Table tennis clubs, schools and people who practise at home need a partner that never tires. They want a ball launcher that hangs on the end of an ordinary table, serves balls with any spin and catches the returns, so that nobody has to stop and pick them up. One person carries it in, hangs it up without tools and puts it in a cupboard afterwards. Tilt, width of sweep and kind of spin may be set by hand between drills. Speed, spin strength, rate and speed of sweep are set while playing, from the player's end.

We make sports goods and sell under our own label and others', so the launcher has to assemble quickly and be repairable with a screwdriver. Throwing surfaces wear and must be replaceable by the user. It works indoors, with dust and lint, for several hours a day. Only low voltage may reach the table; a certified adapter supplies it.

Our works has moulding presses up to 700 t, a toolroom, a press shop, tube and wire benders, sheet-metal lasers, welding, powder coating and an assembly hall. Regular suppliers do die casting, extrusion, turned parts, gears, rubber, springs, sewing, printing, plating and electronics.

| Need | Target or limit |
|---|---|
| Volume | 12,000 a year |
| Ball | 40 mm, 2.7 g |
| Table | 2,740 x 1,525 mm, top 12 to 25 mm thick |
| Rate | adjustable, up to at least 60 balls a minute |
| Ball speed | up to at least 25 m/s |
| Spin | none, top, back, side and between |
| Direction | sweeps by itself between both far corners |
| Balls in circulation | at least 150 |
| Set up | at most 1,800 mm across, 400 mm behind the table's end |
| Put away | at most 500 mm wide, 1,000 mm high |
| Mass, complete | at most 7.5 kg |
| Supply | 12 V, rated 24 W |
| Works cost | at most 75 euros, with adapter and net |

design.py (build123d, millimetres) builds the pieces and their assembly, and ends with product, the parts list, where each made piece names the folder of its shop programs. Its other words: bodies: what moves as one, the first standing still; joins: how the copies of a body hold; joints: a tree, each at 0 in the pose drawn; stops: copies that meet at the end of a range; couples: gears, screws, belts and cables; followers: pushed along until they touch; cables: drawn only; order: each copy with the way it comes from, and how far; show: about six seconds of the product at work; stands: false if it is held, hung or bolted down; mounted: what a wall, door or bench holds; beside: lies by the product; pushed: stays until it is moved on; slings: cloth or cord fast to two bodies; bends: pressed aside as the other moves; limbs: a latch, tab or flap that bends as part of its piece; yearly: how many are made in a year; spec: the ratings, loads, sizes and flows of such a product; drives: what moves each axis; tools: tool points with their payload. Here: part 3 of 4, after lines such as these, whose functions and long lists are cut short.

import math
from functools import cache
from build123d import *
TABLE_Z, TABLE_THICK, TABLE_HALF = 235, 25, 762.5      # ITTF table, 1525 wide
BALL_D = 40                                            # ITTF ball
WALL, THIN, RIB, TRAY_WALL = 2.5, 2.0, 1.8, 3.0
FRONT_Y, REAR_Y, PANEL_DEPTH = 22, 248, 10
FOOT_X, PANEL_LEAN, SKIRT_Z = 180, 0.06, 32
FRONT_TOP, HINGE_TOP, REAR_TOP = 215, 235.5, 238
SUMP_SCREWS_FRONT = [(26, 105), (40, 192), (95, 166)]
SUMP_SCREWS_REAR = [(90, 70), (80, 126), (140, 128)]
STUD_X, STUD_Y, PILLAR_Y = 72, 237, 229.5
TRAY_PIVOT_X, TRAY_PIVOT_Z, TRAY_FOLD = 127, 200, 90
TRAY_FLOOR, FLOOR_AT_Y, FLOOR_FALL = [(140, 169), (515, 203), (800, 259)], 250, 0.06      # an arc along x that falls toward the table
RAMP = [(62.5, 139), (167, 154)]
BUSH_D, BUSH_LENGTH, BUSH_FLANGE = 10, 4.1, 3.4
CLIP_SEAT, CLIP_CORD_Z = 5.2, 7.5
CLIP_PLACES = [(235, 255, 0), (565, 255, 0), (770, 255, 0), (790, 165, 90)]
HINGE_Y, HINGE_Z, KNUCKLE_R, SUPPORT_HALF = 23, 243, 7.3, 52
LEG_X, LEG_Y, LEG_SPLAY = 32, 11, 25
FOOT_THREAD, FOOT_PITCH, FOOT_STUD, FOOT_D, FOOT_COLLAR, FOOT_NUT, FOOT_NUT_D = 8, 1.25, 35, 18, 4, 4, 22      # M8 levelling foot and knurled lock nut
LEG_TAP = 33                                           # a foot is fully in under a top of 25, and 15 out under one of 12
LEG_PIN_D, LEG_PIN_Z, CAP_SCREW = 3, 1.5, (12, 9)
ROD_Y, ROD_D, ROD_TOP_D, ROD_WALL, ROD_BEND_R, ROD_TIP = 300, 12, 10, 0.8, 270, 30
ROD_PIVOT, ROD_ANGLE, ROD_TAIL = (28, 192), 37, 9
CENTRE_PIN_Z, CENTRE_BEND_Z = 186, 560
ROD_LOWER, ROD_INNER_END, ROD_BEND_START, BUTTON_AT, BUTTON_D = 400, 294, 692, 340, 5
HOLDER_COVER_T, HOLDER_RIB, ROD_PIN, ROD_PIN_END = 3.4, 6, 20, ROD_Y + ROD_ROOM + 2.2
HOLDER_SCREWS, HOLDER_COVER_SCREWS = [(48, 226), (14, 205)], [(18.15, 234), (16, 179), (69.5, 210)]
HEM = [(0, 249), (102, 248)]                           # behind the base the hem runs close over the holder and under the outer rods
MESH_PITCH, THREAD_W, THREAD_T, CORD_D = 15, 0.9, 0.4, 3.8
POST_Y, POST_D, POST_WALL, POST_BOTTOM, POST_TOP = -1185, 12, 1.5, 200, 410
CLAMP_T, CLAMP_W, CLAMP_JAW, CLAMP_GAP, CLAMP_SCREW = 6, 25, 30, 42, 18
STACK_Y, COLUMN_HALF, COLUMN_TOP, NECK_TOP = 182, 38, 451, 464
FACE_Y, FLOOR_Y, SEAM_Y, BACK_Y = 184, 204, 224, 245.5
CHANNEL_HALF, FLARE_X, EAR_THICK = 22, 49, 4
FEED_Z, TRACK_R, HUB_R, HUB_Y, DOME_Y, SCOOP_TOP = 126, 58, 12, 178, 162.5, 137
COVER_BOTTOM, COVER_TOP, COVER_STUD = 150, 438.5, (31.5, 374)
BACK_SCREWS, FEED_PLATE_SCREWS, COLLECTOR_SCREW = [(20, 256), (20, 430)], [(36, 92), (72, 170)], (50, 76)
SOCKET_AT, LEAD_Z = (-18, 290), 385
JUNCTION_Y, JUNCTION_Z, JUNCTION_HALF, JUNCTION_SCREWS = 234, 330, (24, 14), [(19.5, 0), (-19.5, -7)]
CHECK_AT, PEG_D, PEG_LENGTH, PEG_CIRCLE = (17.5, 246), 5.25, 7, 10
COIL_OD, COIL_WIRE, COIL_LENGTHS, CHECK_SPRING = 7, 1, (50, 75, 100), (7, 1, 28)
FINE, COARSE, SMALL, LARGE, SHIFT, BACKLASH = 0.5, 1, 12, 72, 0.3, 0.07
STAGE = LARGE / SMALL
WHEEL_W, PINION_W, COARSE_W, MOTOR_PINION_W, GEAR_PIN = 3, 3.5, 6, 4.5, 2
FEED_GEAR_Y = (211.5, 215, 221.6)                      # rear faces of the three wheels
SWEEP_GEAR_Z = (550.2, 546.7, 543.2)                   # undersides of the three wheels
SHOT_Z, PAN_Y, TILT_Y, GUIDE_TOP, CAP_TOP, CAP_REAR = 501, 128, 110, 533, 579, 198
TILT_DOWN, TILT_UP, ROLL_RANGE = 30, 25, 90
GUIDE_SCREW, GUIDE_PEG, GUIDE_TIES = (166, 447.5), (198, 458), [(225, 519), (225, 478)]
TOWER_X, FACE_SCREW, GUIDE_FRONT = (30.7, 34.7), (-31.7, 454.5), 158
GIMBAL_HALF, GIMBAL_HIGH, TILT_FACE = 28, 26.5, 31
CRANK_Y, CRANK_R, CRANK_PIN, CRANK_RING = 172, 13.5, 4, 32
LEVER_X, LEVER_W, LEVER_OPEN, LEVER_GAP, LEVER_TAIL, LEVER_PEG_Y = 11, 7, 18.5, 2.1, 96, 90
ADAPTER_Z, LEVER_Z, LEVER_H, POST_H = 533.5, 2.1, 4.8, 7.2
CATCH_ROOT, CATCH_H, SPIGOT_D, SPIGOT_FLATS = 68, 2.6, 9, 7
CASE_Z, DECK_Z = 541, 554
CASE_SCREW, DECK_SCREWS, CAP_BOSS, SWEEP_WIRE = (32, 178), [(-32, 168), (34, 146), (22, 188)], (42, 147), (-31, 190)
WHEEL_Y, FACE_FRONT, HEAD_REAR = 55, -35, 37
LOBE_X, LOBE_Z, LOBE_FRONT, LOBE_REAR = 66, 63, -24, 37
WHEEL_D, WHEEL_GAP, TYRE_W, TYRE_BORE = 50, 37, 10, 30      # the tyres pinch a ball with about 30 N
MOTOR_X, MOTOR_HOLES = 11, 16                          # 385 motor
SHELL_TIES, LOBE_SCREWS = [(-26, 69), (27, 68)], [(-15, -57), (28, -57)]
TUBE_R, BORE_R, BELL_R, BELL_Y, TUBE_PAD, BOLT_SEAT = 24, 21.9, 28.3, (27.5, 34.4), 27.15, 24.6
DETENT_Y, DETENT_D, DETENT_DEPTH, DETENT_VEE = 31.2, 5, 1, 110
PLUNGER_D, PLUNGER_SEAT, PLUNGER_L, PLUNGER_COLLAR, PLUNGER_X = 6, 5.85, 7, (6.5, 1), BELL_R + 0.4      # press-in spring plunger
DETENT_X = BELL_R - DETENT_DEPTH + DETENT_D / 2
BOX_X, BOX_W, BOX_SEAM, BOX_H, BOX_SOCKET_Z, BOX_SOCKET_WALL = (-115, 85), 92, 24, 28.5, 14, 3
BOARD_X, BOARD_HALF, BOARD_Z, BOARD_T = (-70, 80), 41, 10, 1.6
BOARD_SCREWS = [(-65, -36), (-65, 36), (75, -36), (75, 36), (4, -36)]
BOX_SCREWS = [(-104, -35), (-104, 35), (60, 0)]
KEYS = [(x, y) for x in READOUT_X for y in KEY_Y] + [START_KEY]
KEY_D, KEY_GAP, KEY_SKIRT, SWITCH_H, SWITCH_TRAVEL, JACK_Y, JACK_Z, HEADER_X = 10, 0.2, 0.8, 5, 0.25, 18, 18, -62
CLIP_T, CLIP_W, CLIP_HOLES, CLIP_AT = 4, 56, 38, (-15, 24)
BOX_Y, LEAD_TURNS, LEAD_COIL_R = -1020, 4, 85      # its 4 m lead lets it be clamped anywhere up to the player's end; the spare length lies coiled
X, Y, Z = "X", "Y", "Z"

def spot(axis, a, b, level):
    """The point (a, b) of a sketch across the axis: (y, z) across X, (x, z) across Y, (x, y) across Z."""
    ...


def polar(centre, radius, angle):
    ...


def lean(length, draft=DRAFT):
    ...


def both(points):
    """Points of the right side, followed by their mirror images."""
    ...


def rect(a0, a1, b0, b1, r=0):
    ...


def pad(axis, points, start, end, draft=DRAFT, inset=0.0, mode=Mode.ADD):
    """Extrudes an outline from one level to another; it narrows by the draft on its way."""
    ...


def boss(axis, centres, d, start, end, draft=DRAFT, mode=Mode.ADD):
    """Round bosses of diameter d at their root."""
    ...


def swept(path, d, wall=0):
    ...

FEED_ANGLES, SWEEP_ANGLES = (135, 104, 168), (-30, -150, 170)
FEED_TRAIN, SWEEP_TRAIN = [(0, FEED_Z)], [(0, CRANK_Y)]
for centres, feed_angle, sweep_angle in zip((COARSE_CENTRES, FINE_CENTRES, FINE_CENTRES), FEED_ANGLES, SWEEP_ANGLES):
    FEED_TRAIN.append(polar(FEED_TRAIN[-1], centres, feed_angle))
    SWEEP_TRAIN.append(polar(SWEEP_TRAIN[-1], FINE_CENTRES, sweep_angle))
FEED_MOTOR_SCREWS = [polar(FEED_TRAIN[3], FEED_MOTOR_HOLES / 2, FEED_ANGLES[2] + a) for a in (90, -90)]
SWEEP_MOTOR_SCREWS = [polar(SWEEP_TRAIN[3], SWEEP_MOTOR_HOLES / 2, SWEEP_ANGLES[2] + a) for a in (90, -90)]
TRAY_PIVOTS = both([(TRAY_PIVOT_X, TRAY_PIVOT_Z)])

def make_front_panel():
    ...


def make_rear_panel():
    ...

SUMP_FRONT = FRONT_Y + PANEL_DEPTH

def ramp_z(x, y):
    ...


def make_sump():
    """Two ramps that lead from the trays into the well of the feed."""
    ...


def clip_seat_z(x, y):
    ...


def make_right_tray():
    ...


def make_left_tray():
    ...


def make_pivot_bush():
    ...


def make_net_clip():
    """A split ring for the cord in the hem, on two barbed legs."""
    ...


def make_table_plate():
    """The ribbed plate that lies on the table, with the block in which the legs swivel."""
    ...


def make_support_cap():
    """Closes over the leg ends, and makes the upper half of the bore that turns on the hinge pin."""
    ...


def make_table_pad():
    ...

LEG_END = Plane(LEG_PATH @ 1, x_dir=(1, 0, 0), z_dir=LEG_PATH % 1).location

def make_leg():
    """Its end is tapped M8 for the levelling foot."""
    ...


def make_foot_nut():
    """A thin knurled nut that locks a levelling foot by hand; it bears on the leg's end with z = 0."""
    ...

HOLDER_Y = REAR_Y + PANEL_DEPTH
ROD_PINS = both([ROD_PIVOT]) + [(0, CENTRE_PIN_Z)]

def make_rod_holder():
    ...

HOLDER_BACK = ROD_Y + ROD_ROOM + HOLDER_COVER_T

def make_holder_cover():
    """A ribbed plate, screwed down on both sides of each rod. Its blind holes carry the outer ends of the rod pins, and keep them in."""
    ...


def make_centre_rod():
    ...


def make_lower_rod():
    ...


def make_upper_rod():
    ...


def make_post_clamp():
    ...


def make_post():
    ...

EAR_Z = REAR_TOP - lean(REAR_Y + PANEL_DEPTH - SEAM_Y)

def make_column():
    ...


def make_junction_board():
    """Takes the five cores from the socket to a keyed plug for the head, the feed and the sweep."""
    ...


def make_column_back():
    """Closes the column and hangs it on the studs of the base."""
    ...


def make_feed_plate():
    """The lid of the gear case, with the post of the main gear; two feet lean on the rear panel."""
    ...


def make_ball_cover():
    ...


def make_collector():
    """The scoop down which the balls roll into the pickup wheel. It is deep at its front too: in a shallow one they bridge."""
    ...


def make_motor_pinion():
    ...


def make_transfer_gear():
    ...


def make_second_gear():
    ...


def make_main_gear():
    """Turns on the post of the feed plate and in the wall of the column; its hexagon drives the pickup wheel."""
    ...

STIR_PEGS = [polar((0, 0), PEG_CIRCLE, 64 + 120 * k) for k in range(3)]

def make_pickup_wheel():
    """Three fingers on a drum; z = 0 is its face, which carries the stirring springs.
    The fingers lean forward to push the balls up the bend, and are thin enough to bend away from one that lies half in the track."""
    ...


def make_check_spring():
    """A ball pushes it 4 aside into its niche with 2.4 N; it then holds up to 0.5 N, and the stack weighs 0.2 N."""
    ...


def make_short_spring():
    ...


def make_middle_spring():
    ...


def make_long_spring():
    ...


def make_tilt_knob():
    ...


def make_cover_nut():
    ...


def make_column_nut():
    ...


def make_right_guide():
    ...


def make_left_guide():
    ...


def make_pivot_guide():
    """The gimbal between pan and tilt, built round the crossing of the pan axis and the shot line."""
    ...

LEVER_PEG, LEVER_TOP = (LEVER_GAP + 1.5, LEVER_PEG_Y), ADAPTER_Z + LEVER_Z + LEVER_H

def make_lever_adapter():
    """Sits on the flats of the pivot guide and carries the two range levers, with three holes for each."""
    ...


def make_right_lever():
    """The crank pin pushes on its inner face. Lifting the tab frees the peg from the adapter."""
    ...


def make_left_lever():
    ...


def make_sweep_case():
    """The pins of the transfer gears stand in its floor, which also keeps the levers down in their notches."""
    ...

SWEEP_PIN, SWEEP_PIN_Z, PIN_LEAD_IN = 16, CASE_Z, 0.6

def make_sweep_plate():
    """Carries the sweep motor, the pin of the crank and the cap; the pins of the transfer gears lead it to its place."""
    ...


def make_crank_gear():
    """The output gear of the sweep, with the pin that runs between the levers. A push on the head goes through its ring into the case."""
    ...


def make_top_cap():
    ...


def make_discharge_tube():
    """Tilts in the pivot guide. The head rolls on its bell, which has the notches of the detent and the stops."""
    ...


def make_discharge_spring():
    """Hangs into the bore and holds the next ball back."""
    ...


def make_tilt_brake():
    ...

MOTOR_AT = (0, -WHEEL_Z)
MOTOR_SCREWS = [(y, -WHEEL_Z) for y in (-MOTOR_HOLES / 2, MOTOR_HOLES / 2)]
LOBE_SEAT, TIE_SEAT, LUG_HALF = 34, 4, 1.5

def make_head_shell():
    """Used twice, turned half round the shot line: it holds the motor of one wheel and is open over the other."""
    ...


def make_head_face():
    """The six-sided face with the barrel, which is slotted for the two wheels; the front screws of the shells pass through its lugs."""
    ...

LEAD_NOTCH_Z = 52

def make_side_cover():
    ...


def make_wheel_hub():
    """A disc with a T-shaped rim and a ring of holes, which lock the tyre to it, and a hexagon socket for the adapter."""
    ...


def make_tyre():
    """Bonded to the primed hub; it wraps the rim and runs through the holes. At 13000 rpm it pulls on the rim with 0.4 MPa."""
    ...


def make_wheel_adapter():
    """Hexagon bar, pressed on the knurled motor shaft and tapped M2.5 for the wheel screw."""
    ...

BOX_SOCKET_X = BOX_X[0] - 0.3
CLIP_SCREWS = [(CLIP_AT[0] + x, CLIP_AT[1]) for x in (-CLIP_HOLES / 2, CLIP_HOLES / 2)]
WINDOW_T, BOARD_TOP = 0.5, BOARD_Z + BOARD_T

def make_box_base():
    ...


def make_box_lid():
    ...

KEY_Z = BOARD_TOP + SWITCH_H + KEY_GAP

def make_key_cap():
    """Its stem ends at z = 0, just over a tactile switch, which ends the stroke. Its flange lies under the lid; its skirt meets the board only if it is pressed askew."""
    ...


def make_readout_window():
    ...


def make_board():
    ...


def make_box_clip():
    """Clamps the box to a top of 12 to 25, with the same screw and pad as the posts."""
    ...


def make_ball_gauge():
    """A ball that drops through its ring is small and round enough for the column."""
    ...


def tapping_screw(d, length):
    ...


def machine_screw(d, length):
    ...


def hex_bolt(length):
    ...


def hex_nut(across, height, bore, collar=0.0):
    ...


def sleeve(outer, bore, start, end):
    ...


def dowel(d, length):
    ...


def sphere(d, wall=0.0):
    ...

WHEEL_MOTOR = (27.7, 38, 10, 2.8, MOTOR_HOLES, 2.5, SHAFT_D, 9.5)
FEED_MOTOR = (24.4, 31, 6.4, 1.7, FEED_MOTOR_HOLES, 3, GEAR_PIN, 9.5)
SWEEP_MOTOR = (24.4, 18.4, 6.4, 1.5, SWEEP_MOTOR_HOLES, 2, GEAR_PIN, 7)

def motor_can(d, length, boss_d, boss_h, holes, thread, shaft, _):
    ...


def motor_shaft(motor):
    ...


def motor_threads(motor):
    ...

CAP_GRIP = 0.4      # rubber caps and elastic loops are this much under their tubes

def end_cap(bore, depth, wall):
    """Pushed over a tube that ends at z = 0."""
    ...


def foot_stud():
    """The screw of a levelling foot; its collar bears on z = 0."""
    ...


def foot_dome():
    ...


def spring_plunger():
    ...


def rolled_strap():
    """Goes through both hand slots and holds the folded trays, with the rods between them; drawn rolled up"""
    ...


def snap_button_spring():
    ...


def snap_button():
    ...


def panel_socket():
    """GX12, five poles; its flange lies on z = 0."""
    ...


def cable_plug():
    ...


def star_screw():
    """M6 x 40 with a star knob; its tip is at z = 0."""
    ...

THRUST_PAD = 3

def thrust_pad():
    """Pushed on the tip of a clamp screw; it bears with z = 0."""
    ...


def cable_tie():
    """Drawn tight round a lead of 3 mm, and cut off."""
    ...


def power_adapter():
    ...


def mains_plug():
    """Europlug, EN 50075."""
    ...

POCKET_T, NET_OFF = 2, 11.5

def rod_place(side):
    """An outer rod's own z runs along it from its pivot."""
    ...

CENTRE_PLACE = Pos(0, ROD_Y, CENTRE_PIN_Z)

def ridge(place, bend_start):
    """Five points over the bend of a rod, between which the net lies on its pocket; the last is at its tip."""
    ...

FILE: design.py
def mesh(corners, turn=0):
    """Three sets of threads that make six-sided openings in a flat, convex panel."""
    normal = (corners[1] - corners[0]).cross(corners[2] - corners[0]).normalized()
    level = Vector(0, 0, 1).cross(normal).normalized() if abs(normal.Z) < 0.7 else (Vector(1, 0, 0) - normal * normal.X).normalized()
    threads = []
    for layer in range(3):
        along = level.rotate(Axis((0, 0, 0), normal), 30 + turn + 60 * layer)
        across = normal.cross(along)
        spans = [p.dot(across) / MESH_PITCH - layer % 2 / 2 for p in corners]
        for k in range(math.ceil(min(spans) + 0.05), math.floor(max(spans) - 0.05) + 1):
            cuts = [p + (q - p) * ((k - a) / (b - a)) for p, q, a, b in zip(corners, corners[1:] + corners[:1], spans, spans[1:] + spans[:1]) if (a - k) * (b - k) < 0]
            start, end = sorted(cuts, key=along.dot)
            if (end - start).length > 12:
                corner = start + along * 2 - across * (THREAD_W / 2) + normal * ((layer - 1.5) * (THREAD_T + 0.1))
                threads.append(Solid.make_box((end - start).length - 4, THREAD_W, THREAD_T, Plane(corner, along, normal)))
    return threads


def cord(points, d=CORD_D):
    return [Solid.make_cylinder(d / 2, (b - a).length, Plane(a, z_dir=b - a)) for a, b in zip(points, points[1:])]


def rod_pocket(bend_start, d, start_angle):
    """The pocket that is pulled over the end of a rod, with the tab by which it is sewn to the net."""
    at = lambda angle: (0, *polar((-ROD_BEND_R, bend_start), ROD_BEND_R, angle))
    tip = Vector(0, -ROD_BEND_R - ROD_TIP, bend_start + ROD_BEND_R)
    with BuildPart() as tube:
        add(swept(Wire([Edge.make_three_point_arc(at(start_angle), at(start_angle / 2 + 45), at(90)), Edge.make_line(at(90), tip)]), d + 2 * POCKET_T, POCKET_T))
        boss(Y, [(0, tip.Z)], d + 2 * POCKET_T, tip.Y, tip.Y - POCKET_T, 0)
        pad(X, rect(tip.Y - POCKET_T, tip.Y + ROD_TIP, tip.Z + d / 2 + 1, tip.Z + NET_OFF - CORD_D / 2), -3, 3, 0)
    return tube.part


def net_points():
    centre, outer = ridge(CENTRE_PLACE, CENTRE_BEND_Z - CENTRE_PIN_Z), ridge(rod_place(1), ROD_BEND_START)
    hem = [Vector(x, ROD_Y + NET_OFF, z) for x, z in HEM]
    for x, y, turn in CLIP_PLACES:
        hem += [Vector(*polar((x, y), along, -turn), clip_seat_z(x, y) + CLIP_CORD_Z) for along in (-14, 14)]
    hem.insert(-2, Vector(790, 246, hem[-3].Z))
    hem.append(Vector(794, 20, 272))
    return centre, outer, hem


def right_net():
    """Half of the hood, from the centre rod over the outer rod to the clips of the tray, with the damping panel that hangs inside it."""
    centre, outer, hem = net_points()
    centre, foot = [p + Vector(CORD_D / 2, 0, 0) for p in centre], hem[0] + Vector(CORD_D / 2, 0, 0)
    first, corner, front = [p + Vector(0, 0, 6) for p in (hem[2], hem[8], hem[-1])]
    sag = (centre[4] + outer[4]) / 2 - Vector(0, 0, 22)
    panels = [[foot, hem[1], outer[0]], [foot, outer[0], centre[0]], [centre[4], sag, outer[4]], [hem[1], first, outer[0]], [first, corner, outer[0]],
              [outer[0], corner, outer[1]], [outer[1], corner, outer[2]], [corner, front, outer[2]], [outer[2], front, outer[3]], [outer[3], front, outer[4]]]
    inner = [Vector(135, y, z) for y, z in ((284, 400), (284, 580), (250, 700), (185, 772), (90, 820))]
    edge = [Vector(715, y, z) for y, z in ((250, 415), (246, 560), (215, 660), (160, 728), (90, 772))]
    threads = [t for panel in panels for t in mesh(panel)]
    for k in range(4):
        threads += mesh([centre[k], outer[k], centre[k + 1]]) + mesh([outer[k], outer[k + 1], centre[k + 1]])
        threads += mesh([inner[k], edge[k], inner[k + 1]], 30) + mesh([edge[k], edge[k + 1], inner[k + 1]], 30)
    binding = cord([centre[4] + Vector(10, 0, 0), sag, outer[4] - Vector(14, 0, 0)], 7) + cord([inner[4], edge[4]], 5)
    return Compound(threads + cord([foot, *hem[1:]]) + cord([foot, *centre]) + cord(outer[2:]) + binding)


CLAMP_X = TABLE_HALF + CLAMP_T      # the table's edge meets the end of the bend
POST_X = CLAMP_X + CLAMP_T + POST_D / 2


def right_wing():
    """Runs from a patch that is sewn to the end of the rod pocket, along the side of the table, to a loop round its post."""
    _, outer, hem = net_points()
    top, bottom = outer[4] - Vector(0, POCKET_T + CORD_D / 2, 0), hem[-1] - Vector(0, 2, 0)
    low, high = [Vector(POST_X, POST_Y + POST_D / 2 + 2.5, z) for z in (TABLE_Z + 12, POST_TOP - 8)]
    loop = sleeve(POST_D + 3, POST_D - CAP_GRIP, low.Z - 3, high.Z + 3).translate((POST_X, POST_Y, 0))
    end, level = -ROD_BEND_R - ROD_TIP - POCKET_T, ROD_BEND_START + ROD_BEND_R
    with BuildPart() as patch:
        pad(Y, rect(-8, 8, level - 8, level + NET_OFF, 4), end, end - 1, 0)
    return Compound(mesh([top, bottom, high]) + mesh([bottom, low, high]) + cord([high, top, bottom, low]) + [loop, rod_place(1) * patch.part])


# ---------------------------------------------------------------- places

def on(axis, centre, level, way=1, turn=0):
    """Stands a piece at a point, with its own z along the axis or against it."""
    across = (0, 1, 0) if axis == X else (1, 0, 0)
    return Plane(spot(axis, *centre, level), across, spot(axis, 0, 0, way)).location * Rot(0, 0, turn)


def meshing(first, angles):
    """The angles at which the gears of a train stand with their teeth in each other's gaps, from the output back to the motor."""
    turns = [first]
    for angle in angles:
        turns.append(angle + 180 + 180 / SMALL - (turns[-1] - angle) % (360 / LARGE) * STAGE)
    return turns


SIDES = (1, -1)
HEAD = Pos(0, WHEEL_Y, SHOT_Z)
HALVES = [HEAD, HEAD * Rot(0, 180, 0)]
WHEELS = [half * on(X, MOTOR_AT, 0, -1) for half in HALVES]
WHEEL_CANS = [place * Pos(0, 0, -MOTOR_X) for place in WHEELS]
FEED_CAN, SWEEP_CAN = on(Y, FEED_TRAIN[3], FLOOR_Y, 1, 90 - FEED_ANGLES[2]), on(Z, SWEEP_TRAIN[3], DECK_Z + THIN, -1, 270 - SWEEP_ANGLES[2])
PAN = Pos(0, PAN_Y, ADAPTER_Z)
PICKUP = on(Y, FEED_TRAIN[0], HUB_Y, -1)
FEED_TURNS, SWEEP_TURNS = meshing(0, FEED_ANGLES), meshing(90, SWEEP_ANGLES)
LEGS = [on(Z, (side * LEG_X, LEG_Y), HINGE_Z, 1, side * LEG_SPLAY) for side in SIDES]
RODS = [rod_place(side) for side in SIDES]
BUSHES = [on(Y, centre, y, way) for centre in TRAY_PIVOTS for y, way in ((FRONT_Y, -1), (REAR_Y + PANEL_DEPTH, 1))]
CLAMPS = [on(Z, (side * CLAMP_X, POST_Y), TABLE_Z, 1, 90 + 90 * side) for side in SIDES]
CLIP = Pos(-TABLE_HALF - CLIP_T, BOX_Y, TABLE_Z)
FEET = [place * LEG_END for place in LEGS]
JUNCTION = on(Y, (0, JUNCTION_Z), JUNCTION_Y, -1)
CONTROL = CLIP * Plane((-CLIP_T, 0, -CLAMP_GAP / 2), (0, -1, 0), (-1, 0, 0)).location * Pos(-CLIP_AT[0], -CLIP_AT[1], 0)
SOCKETS = [on(Y, SOCKET_AT, BACK_Y), CONTROL * on(X, (0, BOX_SOCKET_Z), BOX_SOCKET_X, -1)]
LEAD_Y, HEAD_LEAD_X = SEAM_Y + 6, -33.4
TIES = [on(X, (LEAD_Y, LEAD_Z), -40.2, 1, 90), on(Y, (HEAD_LEAD_X, SHOT_Z - LEAD_NOTCH_Z), WHEEL_Y + LOBE_REAR - THIN - 0.6, -1, 180)]      # take the pull of the head lead
ADAPTER_AT, MAINS_AT = (-TABLE_HALF + 60, BOX_Y + 20), (-TABLE_HALF + 120, BOX_Y + 260)
STUD_Z = REAR_TOP - WALL - lean(REAR_Y + PANEL_DEPTH - STUD_Y)
EAR_TOP = EAR_Z + EAR_THICK + 0.4 - lean(STUD_Y - 6 - SEAM_Y)
STACK_X = BALL_D / 2 + 0.25 - CHANNEL_HALF

STACK_Z = [CHECK_AT[1] + math.sqrt(((BALL_D + CHECK_SPRING[0]) / 2) ** 2 - (CHECK_AT[0] - STACK_X) ** 2) + BALL_D * k for k in range(-1, 6)]
ELBOW_BALL = polar((STACK_Y, STACK_Z[-1]), BALL_D, 121.5)
NEXT_BALL = (0, WHEEL_Y + 38, SHOT_Z - BORE_R + BALL_D / 2 + 0.23)
POOL = [(-104, 138), (-143, 160), (-150, 200), (-185, 172), (-205, 132), (-243, 170), (-284, 160), (112, 142), (149, 160), (195, 172), (236, 165), (222, 125), (300, 170)]


def pool_z(x, y):
    """Height of a ball that lies on a ramp or in a tray."""
    if abs(x) < RAMP[1][0]:
        return ramp_z(x, y) + BALL_D / 2 + 0.2
    floor = Edge.make_three_point_arc(*TRAY_FLOOR)
    centre, radius = floor.arc_center, floor.radius - BALL_D / 2
    return centre.Y - math.sqrt(radius ** 2 - (abs(x) - centre.X) ** 2) - FLOOR_FALL * (FLOOR_AT_Y - y) + 0.05


if __name__ == "__main__":
    screw, short_screw, big_screw = tapping_screw(2.9, 9.5), tapping_screw(2.9, 6.5), tapping_screw(4.2, 13)
    bush, clip, leg, lower_rod, upper_rod = make_pivot_bush(), make_net_clip(), make_leg(), make_lower_rod(), make_upper_rod()
    shell, side_cover, hub, tyre, wheel_adapter = make_head_shell(), make_side_cover(), make_wheel_hub(), make_tyre(), make_wheel_adapter()
    transfer_gear, pinion, gear_pin, key_cap = make_transfer_gear(), make_motor_pinion(), dowel(GEAR_PIN, 20), make_key_cap()
    net, wing, ball, socket = right_net(), right_wing(), sphere(BALL_D, 0.4), panel_socket()
    assembly = Compound(children=[
        Location() * make_sump(),  # Sump-1
        Location() * make_front_panel(),  # Front panel-1
        Location() * make_rear_panel(),  # Rear panel-1
        *[on(Y, c, SUMP_FRONT + WALL) * screw for c in both(SUMP_SCREWS_FRONT)],  # Front panel screw
        *[on(Y, c, REAR_Y + WALL) * screw for c in both(SUMP_SCREWS_REAR)],  # Rear panel screw
        *[on(Z, (side * STUD_X, STUD_Y), STUD_Z, -1, 30) * hex_bolt(12) for side in SIDES],  # Column stud
        *[on(Z, (side * STUD_X, STUD_Y), EAR_TOP) * make_column_nut() for side in SIDES],  # Column nut
        Location() * make_right_tray(),  # Right tray-1
        Location() * make_left_tray(),  # Left tray-1
        *[place * bush for place in BUSHES],  # Pivot bush
        *[place * Pos(0, 0, BUSH_LENGTH + BUSH_FLANGE) * tapping_screw(4.2, 16) for place in BUSHES],  # Tray screw
        *[on(Z, (side * x, y), clip_seat_z(x, y), 1, turn) * clip for side in SIDES for x, y, turn in CLIP_PLACES],  # Net clip
        Location() * make_table_plate(),  # Table plate-1
        Pos(0, 0, TABLE_Z) * make_table_pad(),  # Table pad-1
        Location() * make_support_cap(),  # Support cap-1
        *[on(Z, c, HINGE_Z + 2.5) * screw for c in both([CAP_SCREW])],  # Support screw
        on(X, (HINGE_Y, HINGE_Z), -60) * dowel(6, 120),  # Hinge pin-1
        *[place * leg for place in LEGS],  # Leg
        *[place * on(X, (0, LEG_PIN_Z), -9.5) * dowel(LEG_PIN_D, 19) for place in LEGS],  # Leg pin
        *[place * make_foot_nut() for place in FEET],  # Foot nut
        *[place * Pos(0, 0, FOOT_NUT) * foot_stud() for place in FEET],  # Foot stud
        *[place * Pos(0, 0, FOOT_NUT) * foot_dome() for place in FEET],  # Leg cap
        Location() * make_rod_holder(),  # Rod holder-1
        *[on(Y, c, HOLDER_Y + 4) * big_screw for c in both(HOLDER_SCREWS)],  # Holder screw
        *[on(Y, c, ROD_PIN_END, -1) * dowel(4, ROD_PIN) for c in ROD_PINS],  # Rod pin
        Location() * make_holder_cover(),  # Holder cover-1
        *[on(Y, c, HOLDER_BACK) * big_screw for c in both(HOLDER_COVER_SCREWS)],  # Holder cover screw
        CENTRE_PLACE * make_centre_rod(),  # Centre rod-1
        *[place * lower_rod for place in RODS],  # Lower rod
        *[place * upper_rod for place in RODS],  # Upper rod
        *[place * Pos(0, 0, BUTTON_AT) * snap_button_spring() for place in RODS],  # Button spring
        *[place * on(Y, (0, BUTTON_AT), ROD_TOP_D / 2 - ROD_WALL - 0.3) * snap_button() for place in RODS],  # Snap button
        CENTRE_PLACE * rod_pocket(CENTRE_BEND_Z - CENTRE_PIN_Z, ROD_D, 1),  # Centre pocket-1
        *[place * rod_pocket(ROD_BEND_START, ROD_TOP_D, 47) for place in RODS],  # Rod pocket
        Location() * net,  # Right net-1
        Location() * net.mirror(Plane.YZ),  # Left net-1
        Location() * wing,  # Right wing-1
        Location() * wing.mirror(Plane.YZ),  # Left wing-1
        *[place * make_post_clamp() for place in CLAMPS],  # Post clamp
        *[Pos(side * POST_X, POST_Y, POST_BOTTOM) * make_post() for side in SIDES],  # Post
        *[Pos(side * POST_X, POST_Y, POST_TOP) * end_cap(POST_D - CAP_GRIP, 4, 1.2) for side in SIDES],  # Post cap
        *[place * Pos(CLAMP_SCREW, 0, -TABLE_THICK - THRUST_PAD) * star_screw() for place in [*CLAMPS, CLIP]],  # Clamp screw
        *[place * Pos(CLAMP_SCREW, 0, -TABLE_THICK) * thrust_pad() for place in [*CLAMPS, CLIP]],  # Thrust pad
        Location() * make_column(),  # Column-1
        Location() * make_column_back(),  # Column back-1
        *[on(Y, c, SEAM_Y + WALL) * screw for c in both(BACK_SCREWS)],  # Back screw
        JUNCTION * make_junction_board(),  # Junction board-1
        *[JUNCTION * on(Z, c, BOARD_T) * screw for c in JUNCTION_SCREWS],  # Junction screw
        Location() * make_feed_plate(),  # Feed plate-1
        *[on(Y, c, SEAM_Y + WALL) * screw for c in both(FEED_PLATE_SCREWS)],  # Feed plate screw
        Location() * make_ball_cover(),  # Ball cover-1
        on(Y, COVER_STUD, FLOOR_Y + WALL, 1, 30) * hex_bolt(30),  # Cover stud-1
        on(Y, COVER_STUD, STACK_Y, -1) * make_cover_nut(),  # Cover nut-1
        Location() * make_collector(),  # Collector plate-1
        *[on(Y, c, FACE_Y - WALL, -1) * screw for c in both([COLLECTOR_SCREW])],  # Collector screw
        on(Y, CHECK_AT, FLOOR_Y, -1) * make_check_spring(),  # Check spring-1
        FEED_CAN * motor_can(*FEED_MOTOR),  # Feed motor-1
        FEED_CAN * motor_shaft(FEED_MOTOR),  # Feed rotor-1
        *[on(Y, c, FLOOR_Y + WALL) * machine_screw(3, 6) for c in FEED_MOTOR_SCREWS],  # Feed motor screw
        on(Y, FEED_TRAIN[3], FEED_GEAR_Y[0] + 1.4, -1, FEED_TURNS[3]) * pinion,  # Motor pinion-1
        on(Y, FEED_TRAIN[2], FEED_GEAR_Y[0], -1, FEED_TURNS[2]) * transfer_gear,  # Transfer gear-1
        on(Y, FEED_TRAIN[1], FEED_GEAR_Y[1], -1, FEED_TURNS[1]) * make_second_gear(),  # Second gear-1
        on(Y, FEED_TRAIN[0], FEED_GEAR_Y[2], -1, FEED_TURNS[0]) * make_main_gear(),  # Main gear-1
        *[on(Y, c, FLOOR_Y + 1) * gear_pin for c in FEED_TRAIN[1:3]],  # Gear pin
        PICKUP * make_pickup_wheel(),  # Pickup wheel-1
        PICKUP * screw,  # Pickup screw-1
        PICKUP * Pos(*STIR_PEGS[0]) * make_short_spring(),  # Short stirring spring-1
        PICKUP * Pos(*STIR_PEGS[1]) * make_middle_spring(),  # Middle stirring spring-1
        PICKUP * Pos(*STIR_PEGS[2]) * make_long_spring(),  # Long stirring spring-1
        Location() * make_right_guide(),  # Right guide-1
        Location() * make_left_guide(),  # Left guide-1
        *[on(X, c, WALL) * big_screw for c in GUIDE_TIES],  # Guide tie
        *[on(X, GUIDE_SCREW, side * (TOWER_X[1] - 0.15), side) * sleeve(4, 3, -4, 0) for side in SIDES],  # Guide insert
        *[on(X, GUIDE_SCREW, side * COLUMN_HALF, side) * machine_screw(3, 8) for side in SIDES],  # Guide screw
        on(Y, FACE_SCREW, GUIDE_FRONT, -1) * screw,  # Guide face screw-1
        Pos(0, PAN_Y, SHOT_Z) * make_pivot_guide(),  # Pivot guide-1
        PAN * make_lever_adapter(),  # Lever adapter-1
        PAN * Pos(0, 0, POST_H) * screw,  # Adapter screw-1
        PAN * make_right_lever(),  # Right lever-1
        PAN * make_left_lever(),  # Left lever-1
        *[PAN * Pos(side * LEVER_X, 0, POST_H) * sleeve(7, 3.2, 0, 0.5) for side in SIDES],  # Lever washer
        *[PAN * Pos(side * LEVER_X, 0, POST_H + 0.5) * short_screw for side in SIDES],  # Lever screw
        Location() * make_sweep_case(),  # Sweep case-1
        *[on(Z, c, GUIDE_TOP + THIN) * screw for c in both([CASE_SCREW])],  # Case screw
        on(Z, SWEEP_TRAIN[0], SWEEP_GEAR_Z[2], 1, SWEEP_TURNS[0]) * make_crank_gear(),  # Crank gear-1
        *[on(Z, SWEEP_TRAIN[k], SWEEP_GEAR_Z[2 - k], 1, SWEEP_TURNS[k]) * transfer_gear for k in (1, 2)],  # Transfer gear
        on(Z, SWEEP_TRAIN[3], SWEEP_GEAR_Z[0] - 1, 1, SWEEP_TURNS[3]) * pinion,  # Motor pinion-2
        *[on(Z, c, SWEEP_PIN_Z) * dowel(GEAR_PIN, SWEEP_PIN) for c in SWEEP_TRAIN[:3]],  # Sweep gear pin
        Location() * make_sweep_plate(),  # Sweep plate-1
        SWEEP_CAN * motor_can(*SWEEP_MOTOR),  # Sweep motor-1
        SWEEP_CAN * motor_shaft(SWEEP_MOTOR),  # Sweep rotor-1
        *[on(Z, c, DECK_Z, -1) * machine_screw(2, 5) for c in SWEEP_MOTOR_SCREWS],  # Sweep motor screw
        *[on(Z, c, DECK_Z + THIN) * screw for c in DECK_SCREWS],  # Sweep plate screw
        Location() * make_top_cap(),  # Top cap-1
        *[on(Z, c, DECK_Z, -1) * screw for c in both([CAP_BOSS])],  # Cap screw
        HEAD * make_discharge_tube(),  # Discharge tube-1
        HEAD * make_discharge_spring(),  # Discharge spring-1
        *[on(X, (TILT_Y, SHOT_Z), side * BOLT_SEAT, -side) * hex_bolt(12) for side in SIDES],  # Tilt bolt
        *[on(X, (TILT_Y, SHOT_Z), side * TUBE_PAD, side) * make_tilt_brake() for side in SIDES],  # Tilt brake
        on(X, (TILT_Y, SHOT_Z), TILT_FACE) * make_tilt_knob(),  # Tilt knob-1
        on(X, (TILT_Y, SHOT_Z), -TILT_FACE, -1) * hex_nut(7, 3.8, 4, 1.2),  # Tilt nut-1
        *[half * shell for half in HALVES],  # Head shell
        HEAD * make_head_face(),  # Head face-1
        *[half * on(X, c, TIE_SEAT) * tapping_screw(2.9, 13) for half in HALVES for c in SHELL_TIES],  # Shell screw
        *[half * side_cover for half in HALVES],  # Side cover
        *[half * on(X, c, LOBE_SEAT + THIN) * screw for half in HALVES for c in LOBE_SCREWS],  # Side cover screw
        *[place * motor_can(*WHEEL_MOTOR) for place in WHEEL_CANS],  # Wheel motor
        *[place * motor_shaft(WHEEL_MOTOR) for place in WHEEL_CANS],  # Wheel rotor
        *[half * on(X, c, MOTOR_X - THIN, -1) * machine_screw(2.5, 5) for half in HALVES for c in MOTOR_SCREWS],  # Wheel motor screw
        *[place * wheel_adapter for place in WHEELS],  # Wheel adapter
        *[place * hub for place in WHEELS],  # Wheel hub
        *[place * tyre for place in WHEELS],  # Tyre
        *[place * Pos(0, 0, TYRE_W / 2) * machine_screw(2.5, 6) for place in WHEELS],  # Wheel screw
        HEAD * Pos(-DETENT_X, DETENT_Y, 0) * sphere(DETENT_D),  # Detent ball-1
        HEAD * on(X, (DETENT_Y, 0), -PLUNGER_X, -1) * spring_plunger(),  # Detent plunger-1
        *[place * cable_tie() for place in TIES],  # Cable tie
        CLIP * make_box_clip(),  # Box clip-1
        CONTROL * make_box_base(),  # Box base-1
        *[CONTROL * on(Z, c, -CLIP_T, -1) * big_screw for c in CLIP_SCREWS],  # Clip screw
        CONTROL * Pos(0, 0, BOARD_Z) * make_board(),  # Control board-1
        *[CONTROL * on(Z, c, BOARD_TOP) * screw for c in BOARD_SCREWS],  # Board screw
        CONTROL * make_box_lid(),  # Box lid-1
        CONTROL * Pos(0, 0, BOX_H - WINDOW_T) * make_readout_window(),  # Readout window-1
        *[CONTROL * on(Z, c, KEY_Z) * key_cap for c in KEYS],  # Key cap
        *[CONTROL * on(Z, c, BOARD_Z - THIN, -1) * screw for c in BOX_SCREWS],  # Box screw
        *[place * socket for place in SOCKETS],  # Socket
        *[place * Pos(0, 0, -wall - 2.5) * hex_nut(15, 2.5, 12) for place, wall in zip(SOCKETS, (WALL, BOX_SOCKET_WALL))],  # Socket nut
        *[place * cable_plug() for place in SOCKETS],  # Plug
        Pos(*ADAPTER_AT) * power_adapter(),  # Power adapter-1
        Pos(*MAINS_AT) * mains_plug(),  # Mains plug-1
        Pos(FOOT_X, ROD_Y + 45) * make_ball_gauge(),  # Ball gauge-1
        Pos(FOOT_X - 65, ROD_Y + 45) * rolled_strap(),  # Carrying strap-1
        *[Pos(STACK_X, STACK_Y, z) * ball for z in STACK_Z],  # Ball
        Pos(STACK_X, *ELBOW_BALL) * ball,  # Ball-8
        *[Pos(x, y, pool_z(x, y)) * ball for x, y in POOL],  # Ball
        Pos(*NEXT_BALL) * ball,  # Ball-22
    ])


# ---------------------------------------------------------------- product

def copies(name, *numbers):
    """copies("Pin", 3) names Pin-1 to Pin-3, and copies("Pin", 2, 3) Pin-2 and Pin-3."""
    return [f"{name}-{k}" for k in range(numbers[0] if len(numbers) > 1 else 1, numbers[-1] + 1)]


def made(name, material, finish, **more):
    return name, {"folder": name.lower().replace(" ", "_"), "material": material, "finish": finish, **more}


def bought(standard, *names, **more):
    return [(name, {"bought": standard, **more}) for name in names]


def put(names, way=None, travel=40, **more):
    step = {"put": [names] if isinstance(names, str) else names, **more}
    return {**step, "from": way, "travel": travel} if way else step


def group(name, *steps):
    return {"group": name, "steps": list(steps)}


def hinge(name, parent, at, axis, limits=None, **more):
    return {"name": name, "type": "hinge", "on": parent, "moves": name, "at": list(at), "axis": axis, **({"range": limits} if limits else {}), **more}


def point(place, *at):
    return list((place * Pos(*at)).position)


def way(place, *direction):
    return list(Vector(point(place, *direction)) - place.position)


RIGHT, LEFT, BACK, FRONT, UP, DOWN = [1, 0, 0], [-1, 0, 0], [0, 1, 0], [0, -1, 0], [0, 0, 1], [0, 0, -1]
BLACK, GLOSS, WHITE, ORANGE, COATED = "black plastic", "#14141e plastic", "white plastic", "#f0701e plastic", "black paint"
POM, TUBE = "acetal (POM)", "mild steel S235"
HANDS = (("right", 1), ("left", 2))
MESH = dict(material="fabric", finish="black fabric")
M12 = lambda male, start, end: [{"male": male, "d": 12, "pitch": 1, "from": [0, 0, start], "to": [0, 0, end]}]

PIECES = dict([
    *[made(name, "ABS", BLACK) for name in ("Sump", "Front panel", "Rear panel", "Table plate", "Support cap", "Column", "Column back", "Feed plate", "Collector plate", "Right guide",
                                            "Left guide", "Sweep case", "Sweep plate", "Top cap", "Discharge tube", "Box base", "Box lid", "Ball gauge")],
    *[made(name, "ABS", GLOSS) for name in ("Head shell", "Head face", "Side cover")],
    *[made(name, "PP", BLACK) for name in ("Right tray", "Left tray")],
    *[made(name, "PA6", BLACK) for name in ("Rod holder", "Holder cover", "Pickup wheel")],
    *[made(name, "PC", "clear") for name in ("Ball cover", "Pivot guide", "Lever adapter")],
    *[made(name, POM, WHITE) for name in ("Transfer gear", "Second gear", "Main gear", "Crank gear", "Right lever", "Left lever")],
    *[made(name, POM, BLACK) for name in ("Pivot bush", "Net clip")],
    *[made(name, TUBE, COATED) for name in ("Centre rod", "Lower rod", "Upper rod", "Post")],
    made("Leg", TUBE, COATED, threads=[{"male": False, "d": FOOT_THREAD, "pitch": FOOT_PITCH, "from": point(LEG_END, 0, 0, 0), "to": point(LEG_END, 0, 0, -LEG_TAP)}]),
    *[made(name, TUBE, COATED, threads=[{"male": False, "d": 6, "pitch": 1, "from": [CLAMP_SCREW, 0, -CLAMP_GAP - thick], "to": [CLAMP_SCREW, 0, -CLAMP_GAP]}])
      for name, thick in (("Post clamp", CLAMP_T), ("Box clip", CLIP_T))],
    made("Key cap", "ABS", "grey plastic"),
    made("Readout window", "PC", "clear"),
    made("Wheel hub", "PA6", ORANGE),
    made("Tyre", "rubber NR", "#f0701e rubber"),
    *[made(name, "rubber NR", "black rubber") for name in ("Table pad", "Tilt brake")],
    *[made(name, "brass C360", "brass") for name in ("Motor pinion", "Wheel adapter", "Tilt knob")],
    *[made(name, "brass C360", "nickel") for name in ("Cover nut", "Column nut")],
    made("Foot nut", "brass C360", "nickel", threads=[{"male": False, "d": FOOT_THREAD, "pitch": FOOT_PITCH, "from": [0, 0, 0], "to": [0, 0, FOOT_NUT]}]),
    *[made(name, "stainless spring steel 301", "stainless steel", flexible=True)
      for name in ("Check spring", "Short stirring spring", "Middle stirring spring", "Long stirring spring", "Discharge spring")],
    *[made(name, "FR4", "green plastic") for name in ("Control board", "Junction board")],
    *bought("TAPPING 2.9x9.5", "Front panel screw", "Rear panel screw", "Support screw", "Back screw", "Feed plate screw", "Collector screw", "Pickup screw", "Adapter screw",
            "Case screw", "Sweep plate screw", "Cap screw", "Side cover screw", "Box screw", "Board screw", "Junction screw", "Guide face screw"),
    *bought("TAPPING 2.9x6.5", "Lever screw"),
    *bought("TAPPING 2.9x13", "Shell screw"),
    *bought("TAPPING 4.2x13", "Holder screw", "Holder cover screw", "Guide tie", "Clip screw"),
    *bought("TAPPING 4.2x16", "Tray screw"),
    *bought("ISO7045 M2x5", "Sweep motor screw"),
    *bought("ISO7045 M2.5x5", "Wheel motor screw"),
    *bought("ISO7045 M2.5x6", "Wheel screw"),
    *bought("ISO7045 M3x6", "Feed motor screw"),
    *bought("ISO7045 M3x8", "Guide screw"),
    *bought("INSERT M3x4", "Guide insert"),
    *bought("ISO4017 M4x12", "Column stud", "Tilt bolt"),
    *bought("ISO4017 M4x30", "Cover stud"),
    *bought("ISO10511 M4", "Tilt nut"),
    *bought("ISO7089 M3", "Lever washer"),
    *bought("knurled gear pin 2 x 20, hardened", "Gear pin", material="steel", finish="steel"),
    *bought("knurled gear pin 2 x 16, hardened", "Sweep gear pin", material="steel", finish="steel"),
    *bought("ISO2338 4x20", "Rod pin"),
    *bought("hinge pin 6 x 120, knurled at one end", "Hinge pin", material="steel", finish="zinc steel"),
    *bought("press-in spring plunger 6 x 7 with steel ball, stroke 1.6, 6 to 12 N", "Detent plunger", "Detent ball", material="stainless steel", finish="stainless steel"),
    *bought("spring pin 3 x 19", "Leg pin", material="spring steel", finish="blackened steel"),
    *bought("rubber tube cap for 12 mm tube", "Post cap", material="rubber", finish="black rubber"),
    *bought("levelling foot M8 x 35 with rubber dome", "Foot stud", material="steel", finish="zinc steel",
            threads=[{"male": True, "d": FOOT_THREAD, "pitch": FOOT_PITCH, "from": [0, 0, 0], "to": [0, 0, -FOOT_STUD]}]),
    *bought("levelling foot M8 x 35 with rubber dome", "Leg cap", material="rubber", finish="black rubber"),
    *bought("hook-and-loop strap 20 x 600", "Carrying strap", grams=9, **MESH),
    *bought("spring clip with snap button for 10 mm tube", "Button spring", material="spring steel", finish="zinc steel", flexible=True),
    *bought("spring clip with snap button for 10 mm tube", "Snap button", material="spring steel", finish="zinc steel"),
    *bought("star knob screw M6 x 40", "Clamp screw", finish=BLACK, grams=22, threads=[{"male": True, "d": 6, "pitch": 1, "from": [0, 0, 0], "to": [0, 0, -40]}]),
    *bought("push-on thrust pad for M6, 15 mm", "Thrust pad", material="PA6", finish=BLACK),
    *bought("cable tie 2.5 x 100", "Cable tie", material="PA6", finish=BLACK),
    *bought("brushed DC motor 385, 12 V 10 W 14000 rpm, knurled shaft, with suppression capacitor", "Wheel motor", finish="zinc steel", material="steel", grams=74, threads=motor_threads(WHEEL_MOTOR)),
    *bought("brushed DC motor 385, 12 V 10 W 14000 rpm, knurled shaft, with suppression capacitor", "Wheel rotor", finish="steel", material="steel"),
    *bought("brushed DC motor 370, 12 V 2 W 5400 rpm, knurled shaft, with suppression capacitor", "Feed motor", finish="blackened steel", material="steel", grams=50, threads=motor_threads(FEED_MOTOR)),
    *bought("brushed DC motor 370, 12 V 2 W 5400 rpm, knurled shaft, with suppression capacitor", "Feed rotor", finish="steel", material="steel"),
    *bought("brushed DC motor 310, 12 V 0.7 W 6500 rpm, knurled shaft, with suppression capacitor", "Sweep motor", finish="zinc steel", material="steel", grams=26, threads=motor_threads(SWEEP_MOTOR)),
    *bought("brushed DC motor 310, 12 V 0.7 W 6500 rpm, knurled shaft, with suppression capacitor", "Sweep rotor", finish="steel", material="steel"),
    *bought("GX12 panel socket, 5 poles, 5 A", "Socket", finish="nickel", grams=6, threads=M12(True, 0, -7) + M12(True, 1.5, 7)),
    *bought("GX12 lock nut M12 x 1", "Socket nut", finish="nickel", material="brass", threads=M12(False, 0, 2.5)),
    *bought("GX12 cable plug, 5 poles, 5 A", "Plug", finish="nickel", grams=12, threads=M12(False, 2, 7)),
    *bought("desktop power adapter, 100-240 V to 12 V 3 A, double insulated, with fuse", "Power adapter", finish=BLACK, grams=180),
    *bought("Europlug 2.5 A, moulded on the mains lead", "Mains plug", finish=BLACK, material="PVC"),
    *bought("sewn catch net of warp-knit polyester mesh", "Right net", "Left net", "Right wing", "Left wing", "Centre pocket", "Rod pocket", **MESH),
    *bought("table tennis ball 40 mm", "Ball", finish="#ff9a3c plastic", material="ABS", grams=2.7, prop=True),
])

BODIES = {
    "frame": [],
    "right tray": ["Right tray-1", *copies("Net clip", 4), *copies("Ball", 18, 21)],
    "left tray": ["Left tray-1", *copies("Net clip", 5, 8), *copies("Ball", 12, 15)],
    "support": ["Table plate-1", "Table pad-1", "Support cap-1", *copies("Support screw", 2)],
    **{f"{hand} leg": [f"Leg-{k}", f"Leg pin-{k}", f"Foot nut-{k}"] for hand, k in HANDS},
    **{f"{hand} foot": [f"Foot stud-{k}", f"Leg cap-{k}"] for hand, k in HANDS},
    **{f"{hand} rod": [f"Lower rod-{k}"] for hand, k in HANDS},
    **{f"{hand} rod top": [f"Upper rod-{k}", f"Button spring-{k}", f"Rod pocket-{k}"] for hand, k in HANDS},
    **{f"{hand} button": [f"Snap button-{k}"] for hand, k in HANDS},
    "feed": ["Main gear-1", "Pickup wheel-1", "Pickup screw-1", "Short stirring spring-1", "Middle stirring spring-1", "Long stirring spring-1"],
    "feed gear 2": ["Second gear-1"],
    "feed gear 1": ["Transfer gear-1"],
    "feed rotor": ["Feed rotor-1", "Motor pinion-1"],
    "sweep": ["Crank gear-1"],
    "sweep gear 2": ["Transfer gear-2"],
    "sweep gear 1": ["Transfer gear-3"],
    "sweep rotor": ["Sweep rotor-1", "Motor pinion-2"],
    "pan": ["Pivot guide-1", "Lever adapter-1", "Adapter screw-1", *copies("Lever washer", 2), *copies("Lever screw", 2)],
    "right lever": ["Right lever-1"],
    "left lever": ["Left lever-1"],
    "tilt": ["Discharge tube-1", "Discharge spring-1", *copies("Tilt bolt", 2), *copies("Tilt brake", 2), "Tilt knob-1", "Tilt nut-1"],
    "roll": [*copies("Head shell", 2), "Head face-1", *copies("Shell screw", 4), *copies("Side cover", 2), *copies("Side cover screw", 4), *copies("Wheel motor", 2),
             *copies("Wheel motor screw", 4), "Detent plunger-1", "Cable tie-2"],
    "detent": ["Detent ball-1"],
    "shot": ["Ball-22"],
    **{f"key {k}": [f"Key cap-{k}"] for k in range(1, len(KEYS) + 1)},
    **{name: [f"{piece}-{k}" for piece in ("Wheel rotor", "Wheel adapter", "Wheel hub", "Tyre", "Wheel screw")] for name, k in (("bottom wheel", 1), ("top wheel", 2))},
}

PAN_RANGE = math.degrees(math.asin(CRANK_R / (CRANK_Y - PAN_Y)))
ROD_SLIDE, BUTTON_TRAVEL, CATCH_LIFT, FLIGHT = ROD_INNER_END - 2, 2.6, 6, 900
JOINTS = [
    hinge("feed", "frame", spot(Y, *FEED_TRAIN[0], FLOOR_Y), FRONT),
    *[hinge(name, "frame", spot(Y, *centre, FEED_GEAR_Y[0]), FRONT) for name, centre in zip(("feed gear 2", "feed gear 1", "feed rotor"), FEED_TRAIN[1:])],
    *[hinge(name, "frame", (*centre, SWEEP_GEAR_Z[1]), UP) for name, centre in zip(("sweep", "sweep gear 2", "sweep gear 1", "sweep rotor"), SWEEP_TRAIN)],
    hinge("pan", "frame", (0, PAN_Y, SHOT_Z), UP, [-PAN_RANGE - 0.2, PAN_RANGE + 0.2]),
    hinge("tilt", "pan", (0, TILT_Y, SHOT_Z), RIGHT, [-TILT_UP, TILT_DOWN], holds_by=["Tilt brake-1", "Pivot guide-1"]),
    hinge("roll", "tilt", point(HEAD, 0, DETENT_Y, 0), FRONT, [-ROLL_RANGE, ROLL_RANGE], holds_by=["Detent ball-1", "Discharge tube-1"]),
    {"name": "detent", "type": "slide", "on": "roll", "moves": "detent", "at": point(HEAD, -DETENT_X, DETENT_Y, 0), "axis": LEFT, "range": [0, DETENT_DEPTH + 0.1]},
    hinge("top wheel", "roll", WHEELS[1].position, LEFT),
    hinge("bottom wheel", "roll", WHEELS[0].position, RIGHT),
    {"name": "shot", "type": "slide", "on": "tilt", "moves": "shot", "at": NEXT_BALL, "axis": list((HEAD.position - Vector(NEXT_BALL)).normalized()), "range": [0, FLIGHT], "loose": True},
    hinge("support", "frame", (0, HINGE_Y, HINGE_Z), LEFT, [0, 180], holds_by="hand"),
    *[{"name": f"key {k}", "type": "slide", "on": "frame", "moves": f"key {k}", "at": point(CONTROL, *centre, BOX_H), "axis": RIGHT, "range": [-0.3, KEY_GAP + SWITCH_TRAVEL]} for k, centre in enumerate(KEYS, 1)],
]
STOPS = [
    {"joint": "tilt", "at": -TILT_UP, "between": ["Discharge tube-1", "Pivot guide-1"]},
    {"joint": "tilt", "at": TILT_DOWN, "between": ["Discharge tube-1", "Pivot guide-1"]},
    {"joint": "roll", "at": -ROLL_RANGE, "between": ["Head face-1", "Discharge tube-1"]},
    {"joint": "roll", "at": ROLL_RANGE, "between": ["Head face-1", "Discharge tube-1"]},
    {"joint": "support", "at": 0, "between": ["Table plate-1", "Front panel-1"]},
]
LIMBS = []

for (hand, k), side, rod, foot in zip(HANDS, SIDES, RODS, FEET):
    lever = f"{hand.title()} lever-1"
    folded = {f"{hand} button": BUTTON_TRAVEL, f"{hand} rod top": ROD_SLIDE}
    JOINTS += [
        hinge(f"{hand} lever", "pan", point(PAN, side * LEVER_X, 0, 4), [0, 0, -side], [0, LEVER_OPEN], holds_by=[lever, "Lever adapter-1"], after={f"{hand} catch": CATCH_LIFT}),
        hinge(f"{hand} leg", "support", (side * LEG_X, LEG_Y, HINGE_Z - 30), [0, 0, -side], [0, LEG_SPLAY], holds_by="hand"),
        {"name": f"{hand} foot", "type": "screw", "on": f"{hand} leg", "moves": f"{hand} foot", "at": point(foot, 0, 0, 0), "axis": way(foot, 0, 0, 1),
         "pitch": FOOT_PITCH, "range": [0, 360 * FOOT_STUD / FOOT_PITCH], "comes_out": True},
        hinge(f"{hand} rod", "frame", rod.position, [0, -side, 0], [0, 90 - ROD_ANGLE], holds_by="hand", after=folded),
        {"name": f"{hand} rod top", "type": "slide", "on": f"{hand} rod", "moves": f"{hand} rod top", "at": point(rod, 0, 0, BUTTON_AT), "axis": way(rod, 0, 0, -1),
         "range": [0, ROD_SLIDE], "comes_out": True, "holds_by": [f"Snap button-{k}", f"Lower rod-{k}"], "after": {f"{hand} button": BUTTON_TRAVEL}},
        {"name": f"{hand} button", "type": "slide", "on": f"{hand} rod top", "moves": f"{hand} button", "at": point(rod, 0, 5, BUTTON_AT), "axis": FRONT, "range": [0, BUTTON_TRAVEL]},
        hinge(f"{hand} tray", "frame", (side * TRAY_PIVOT_X, 140, TRAY_PIVOT_Z), [0, -side, 0], [0, TRAY_FOLD], holds_by="hand", after={**folded, f"{hand} rod": 90 - ROD_ANGLE}),
    ]
    STOPS += [{"joint": f"{hand} tray", "at": 0, "between": [f"{hand.title()} tray-1", "Rear panel-1"]}, {"joint": f"{hand} rod", "at": 0, "between": [f"Lower rod-{k}", "Rod holder-1"]}]
    LIMBS.append({"name": f"{hand} catch", "of": lever, "box": [[-LEVER_X, CATCH_ROOT, 0], [LEVER_X, LEVER_TAIL + 1, 19]],
                  "at": point(PAN, side * LEVER_PEG[0], CATCH_ROOT, LEVER_Z + CATCH_H / 2), "axis": RIGHT, "range": [0, CATCH_LIFT]})

COUPLES = [{"follows": follows, "drive": drive, "ratio": -STAGE, "between": [small, large]} for follows, drive, small, large in (
    ("feed gear 2", "feed", "Second gear-1", "Main gear-1"), ("feed gear 1", "feed gear 2", "Transfer gear-1", "Second gear-1"),
    ("feed rotor", "feed gear 1", "Motor pinion-1", "Transfer gear-1"), ("sweep gear 2", "sweep", "Transfer gear-2", "Crank gear-1"),
    ("sweep gear 1", "sweep gear 2", "Transfer gear-3", "Transfer gear-2"), ("sweep rotor", "sweep gear 1", "Motor pinion-2", "Transfer gear-3"))]

JOINS = [
    *[[f"Net clip-{k}", f"{'Right' if k < 5 else 'Left'} tray-1", "snap"] for k in range(1, 9)],
    ["Table pad-1", "Table plate-1", "glue"], ["Hinge pin-1", "Front panel-1", "press"], ["Readout window-1", "Box lid-1", "glue"], ["Discharge spring-1", "Discharge tube-1", "glue"],
    ["Motor pinion-1", "Feed rotor-1", "press"], ["Motor pinion-2", "Sweep rotor-1", "press"], ["Check spring-1", "Column-1", "press"],
    *[[pin, "Rod holder-1", "press"] for pin in copies("Rod pin", 3)],
    *[[pin, "Column-1", "press"] for pin in copies("Gear pin", 2) + copies("Guide insert", 2)],
    *[[pin, "Sweep case-1", "press"] for pin in copies("Sweep gear pin", 2, 3)],
    ["Sweep gear pin-1", "Sweep plate-1", "press"], ["Detent plunger-1", "Head shell-2", "press"],
    *[[f"{size} stirring spring-1", "Pickup wheel-1", "press"] for size in ("Short", "Middle", "Long")],
    *[[f"{a}-{k}", f"{b}-{k}", how] for k in (1, 2) for a, b, how in (
        ("Leg pin", "Leg", "press"), ("Post cap", "Post", "press"), ("Post", "Post clamp", "weld"), ("Button spring", "Upper rod", "clamp"),
        ("Wheel adapter", "Wheel rotor", "press"), ("Tyre", "Wheel hub", "overmould"))],
    *[[f"Thrust pad-{k}", f"Clamp screw-{k}", "press"] for k in (1, 2, 3)],
    *[[f"Wheel screw-{k}", f"Wheel adapter-{k}", "glue"] for k in (1, 2)],      # thread lock, which a screwdriver undoes
    *[join for hand, k in HANDS for join in ([f"{hand.title()} net-1", "Centre pocket-1", "sew"], *[[f"{hand.title()} {panel}-1", f"Rod pocket-{k}", "sew"] for panel in ("net", "wing")])],
]


def head_half(k, outward, inward):
    return group(f"head half {k}", put(f"Head shell-{k}"), put([f"Wheel motor-{k}", f"Wheel rotor-{k}"], outward, 60), put(copies("Wheel motor screw", 2 * k - 1, 2 * k), inward),
                 put(f"Wheel adapter-{k}", inward), group(f"wheel {k}", put(f"Wheel hub-{k}"), put(f"Tyre-{k}", inward)), put(f"@wheel {k}", inward), put(f"Wheel screw-{k}", inward),
                 *([put(["Detent plunger-1", "Detent ball-1"], inward, 60)] if k == 2 else []))


HEAD_STEPS = group(
    "head", put("Discharge tube-1"), put("Discharge spring-1", path=[[0, 0, -6], [0, 60, 0]]),
    head_half(1, RIGHT, LEFT), put("@head half 1", RIGHT, 60), head_half(2, LEFT, RIGHT), put("@head half 2", LEFT, 60),
    put("Head face-1", FRONT, 80), put(copies("Shell screw", 2), RIGHT, 50), put(copies("Shell screw", 3, 4), LEFT, 50),
    put("Side cover-1", RIGHT), put(copies("Side cover screw", 2), RIGHT, 50), put("Cable tie-2", in_place="tied"), put("Side cover-2", LEFT), put(copies("Side cover screw", 3, 4), LEFT, 50),
    put("Tilt brake-1", RIGHT), put("Tilt brake-2", LEFT), put("Pivot guide-1", BACK, 50),
    put("Tilt bolt-1", path=[[-28, 0, 0], [0, 60, 0]]), put("Tilt bolt-2", path=[[28, 0, 0], [0, 60, 0]]), put("Tilt nut-1", LEFT), put("Tilt knob-1", RIGHT),
    put("Ball-22", path=[[0, 0, SHOT_Z - NEXT_BALL[2]], [0, 80, 0]]))

COLUMN_STEPS = group(
    "column", put("Column-1"), put("Guide insert-1", RIGHT), put("Guide insert-2", LEFT), put(copies("Gear pin", 2), BACK), put("Check spring-1", FRONT),
    put(["Feed motor-1", "Feed rotor-1"], FRONT, 50), put(copies("Feed motor screw", 2), BACK), put("Motor pinion-1", BACK), put("Transfer gear-1", BACK), put("Second gear-1", BACK),
    put("Main gear-1", BACK, 60), put("Feed plate-1", BACK), put(copies("Feed plate screw", 4), BACK), put("Pickup wheel-1", FRONT, 50), put("Pickup screw-1", FRONT),
    put([f"{size} stirring spring-1" for size in ("Short", "Middle", "Long")], FRONT), put("Cover stud-1", BACK, 60),
    *[put(ball, FRONT, 60) for ball in copies("Ball", len(STACK_Z))], put("Left guide-1", LEFT, 50), put("Guide screw-2", LEFT), put("Guide face screw-1", FRONT), put("Ball-8", RIGHT, 70),
    HEAD_STEPS, put("@head", RIGHT, 120), put("Right guide-1", RIGHT, 50), put(copies("Guide tie", 2), RIGHT, 60), put("Guide screw-1", RIGHT),
    put("Lever adapter-1", UP), put("Adapter screw-1", UP), put(["Right lever-1", "Left lever-1"], UP), put(copies("Lever washer", 2), UP), put(copies("Lever screw", 2), UP),
    group("sweep case", put("Sweep case-1"), put(copies("Sweep gear pin", 2, 3), UP)), put("@sweep case", UP),
    put(copies("Case screw", 2), UP), put("Crank gear-1", UP), put("Transfer gear-2", UP), put("Transfer gear-3", UP),
    group("sweep drive", put("Sweep plate-1"), put("Sweep gear pin-1", UP), put(["Sweep motor-1", "Sweep rotor-1"], UP), put(copies("Sweep motor screw", 2), DOWN), put("Motor pinion-2", DOWN)),
    put("@sweep drive", UP), put(copies("Sweep plate screw", 3), UP), put("Top cap-1", UP, 60), put(copies("Cap screw", 2), DOWN, 60),
    # the leads of head, feed and sweep are plugged into the back before it is closed
    group("back", put("Column back-1"), put("Socket-1", BACK), put("Socket nut-1", FRONT), put("Junction board-1", FRONT), put(copies("Junction screw", 2), FRONT), put("Cable tie-1", in_place="tied")),
    put("@back", BACK), put(copies("Back screw", 4), BACK),
    put("Ball cover-1", FRONT, 60), put("Cover nut-1", FRONT), put("Collector plate-1", FRONT, 80), put(copies("Collector screw", 2), FRONT, 20))

BOX_OUT, BOX_IN = LEFT, RIGHT
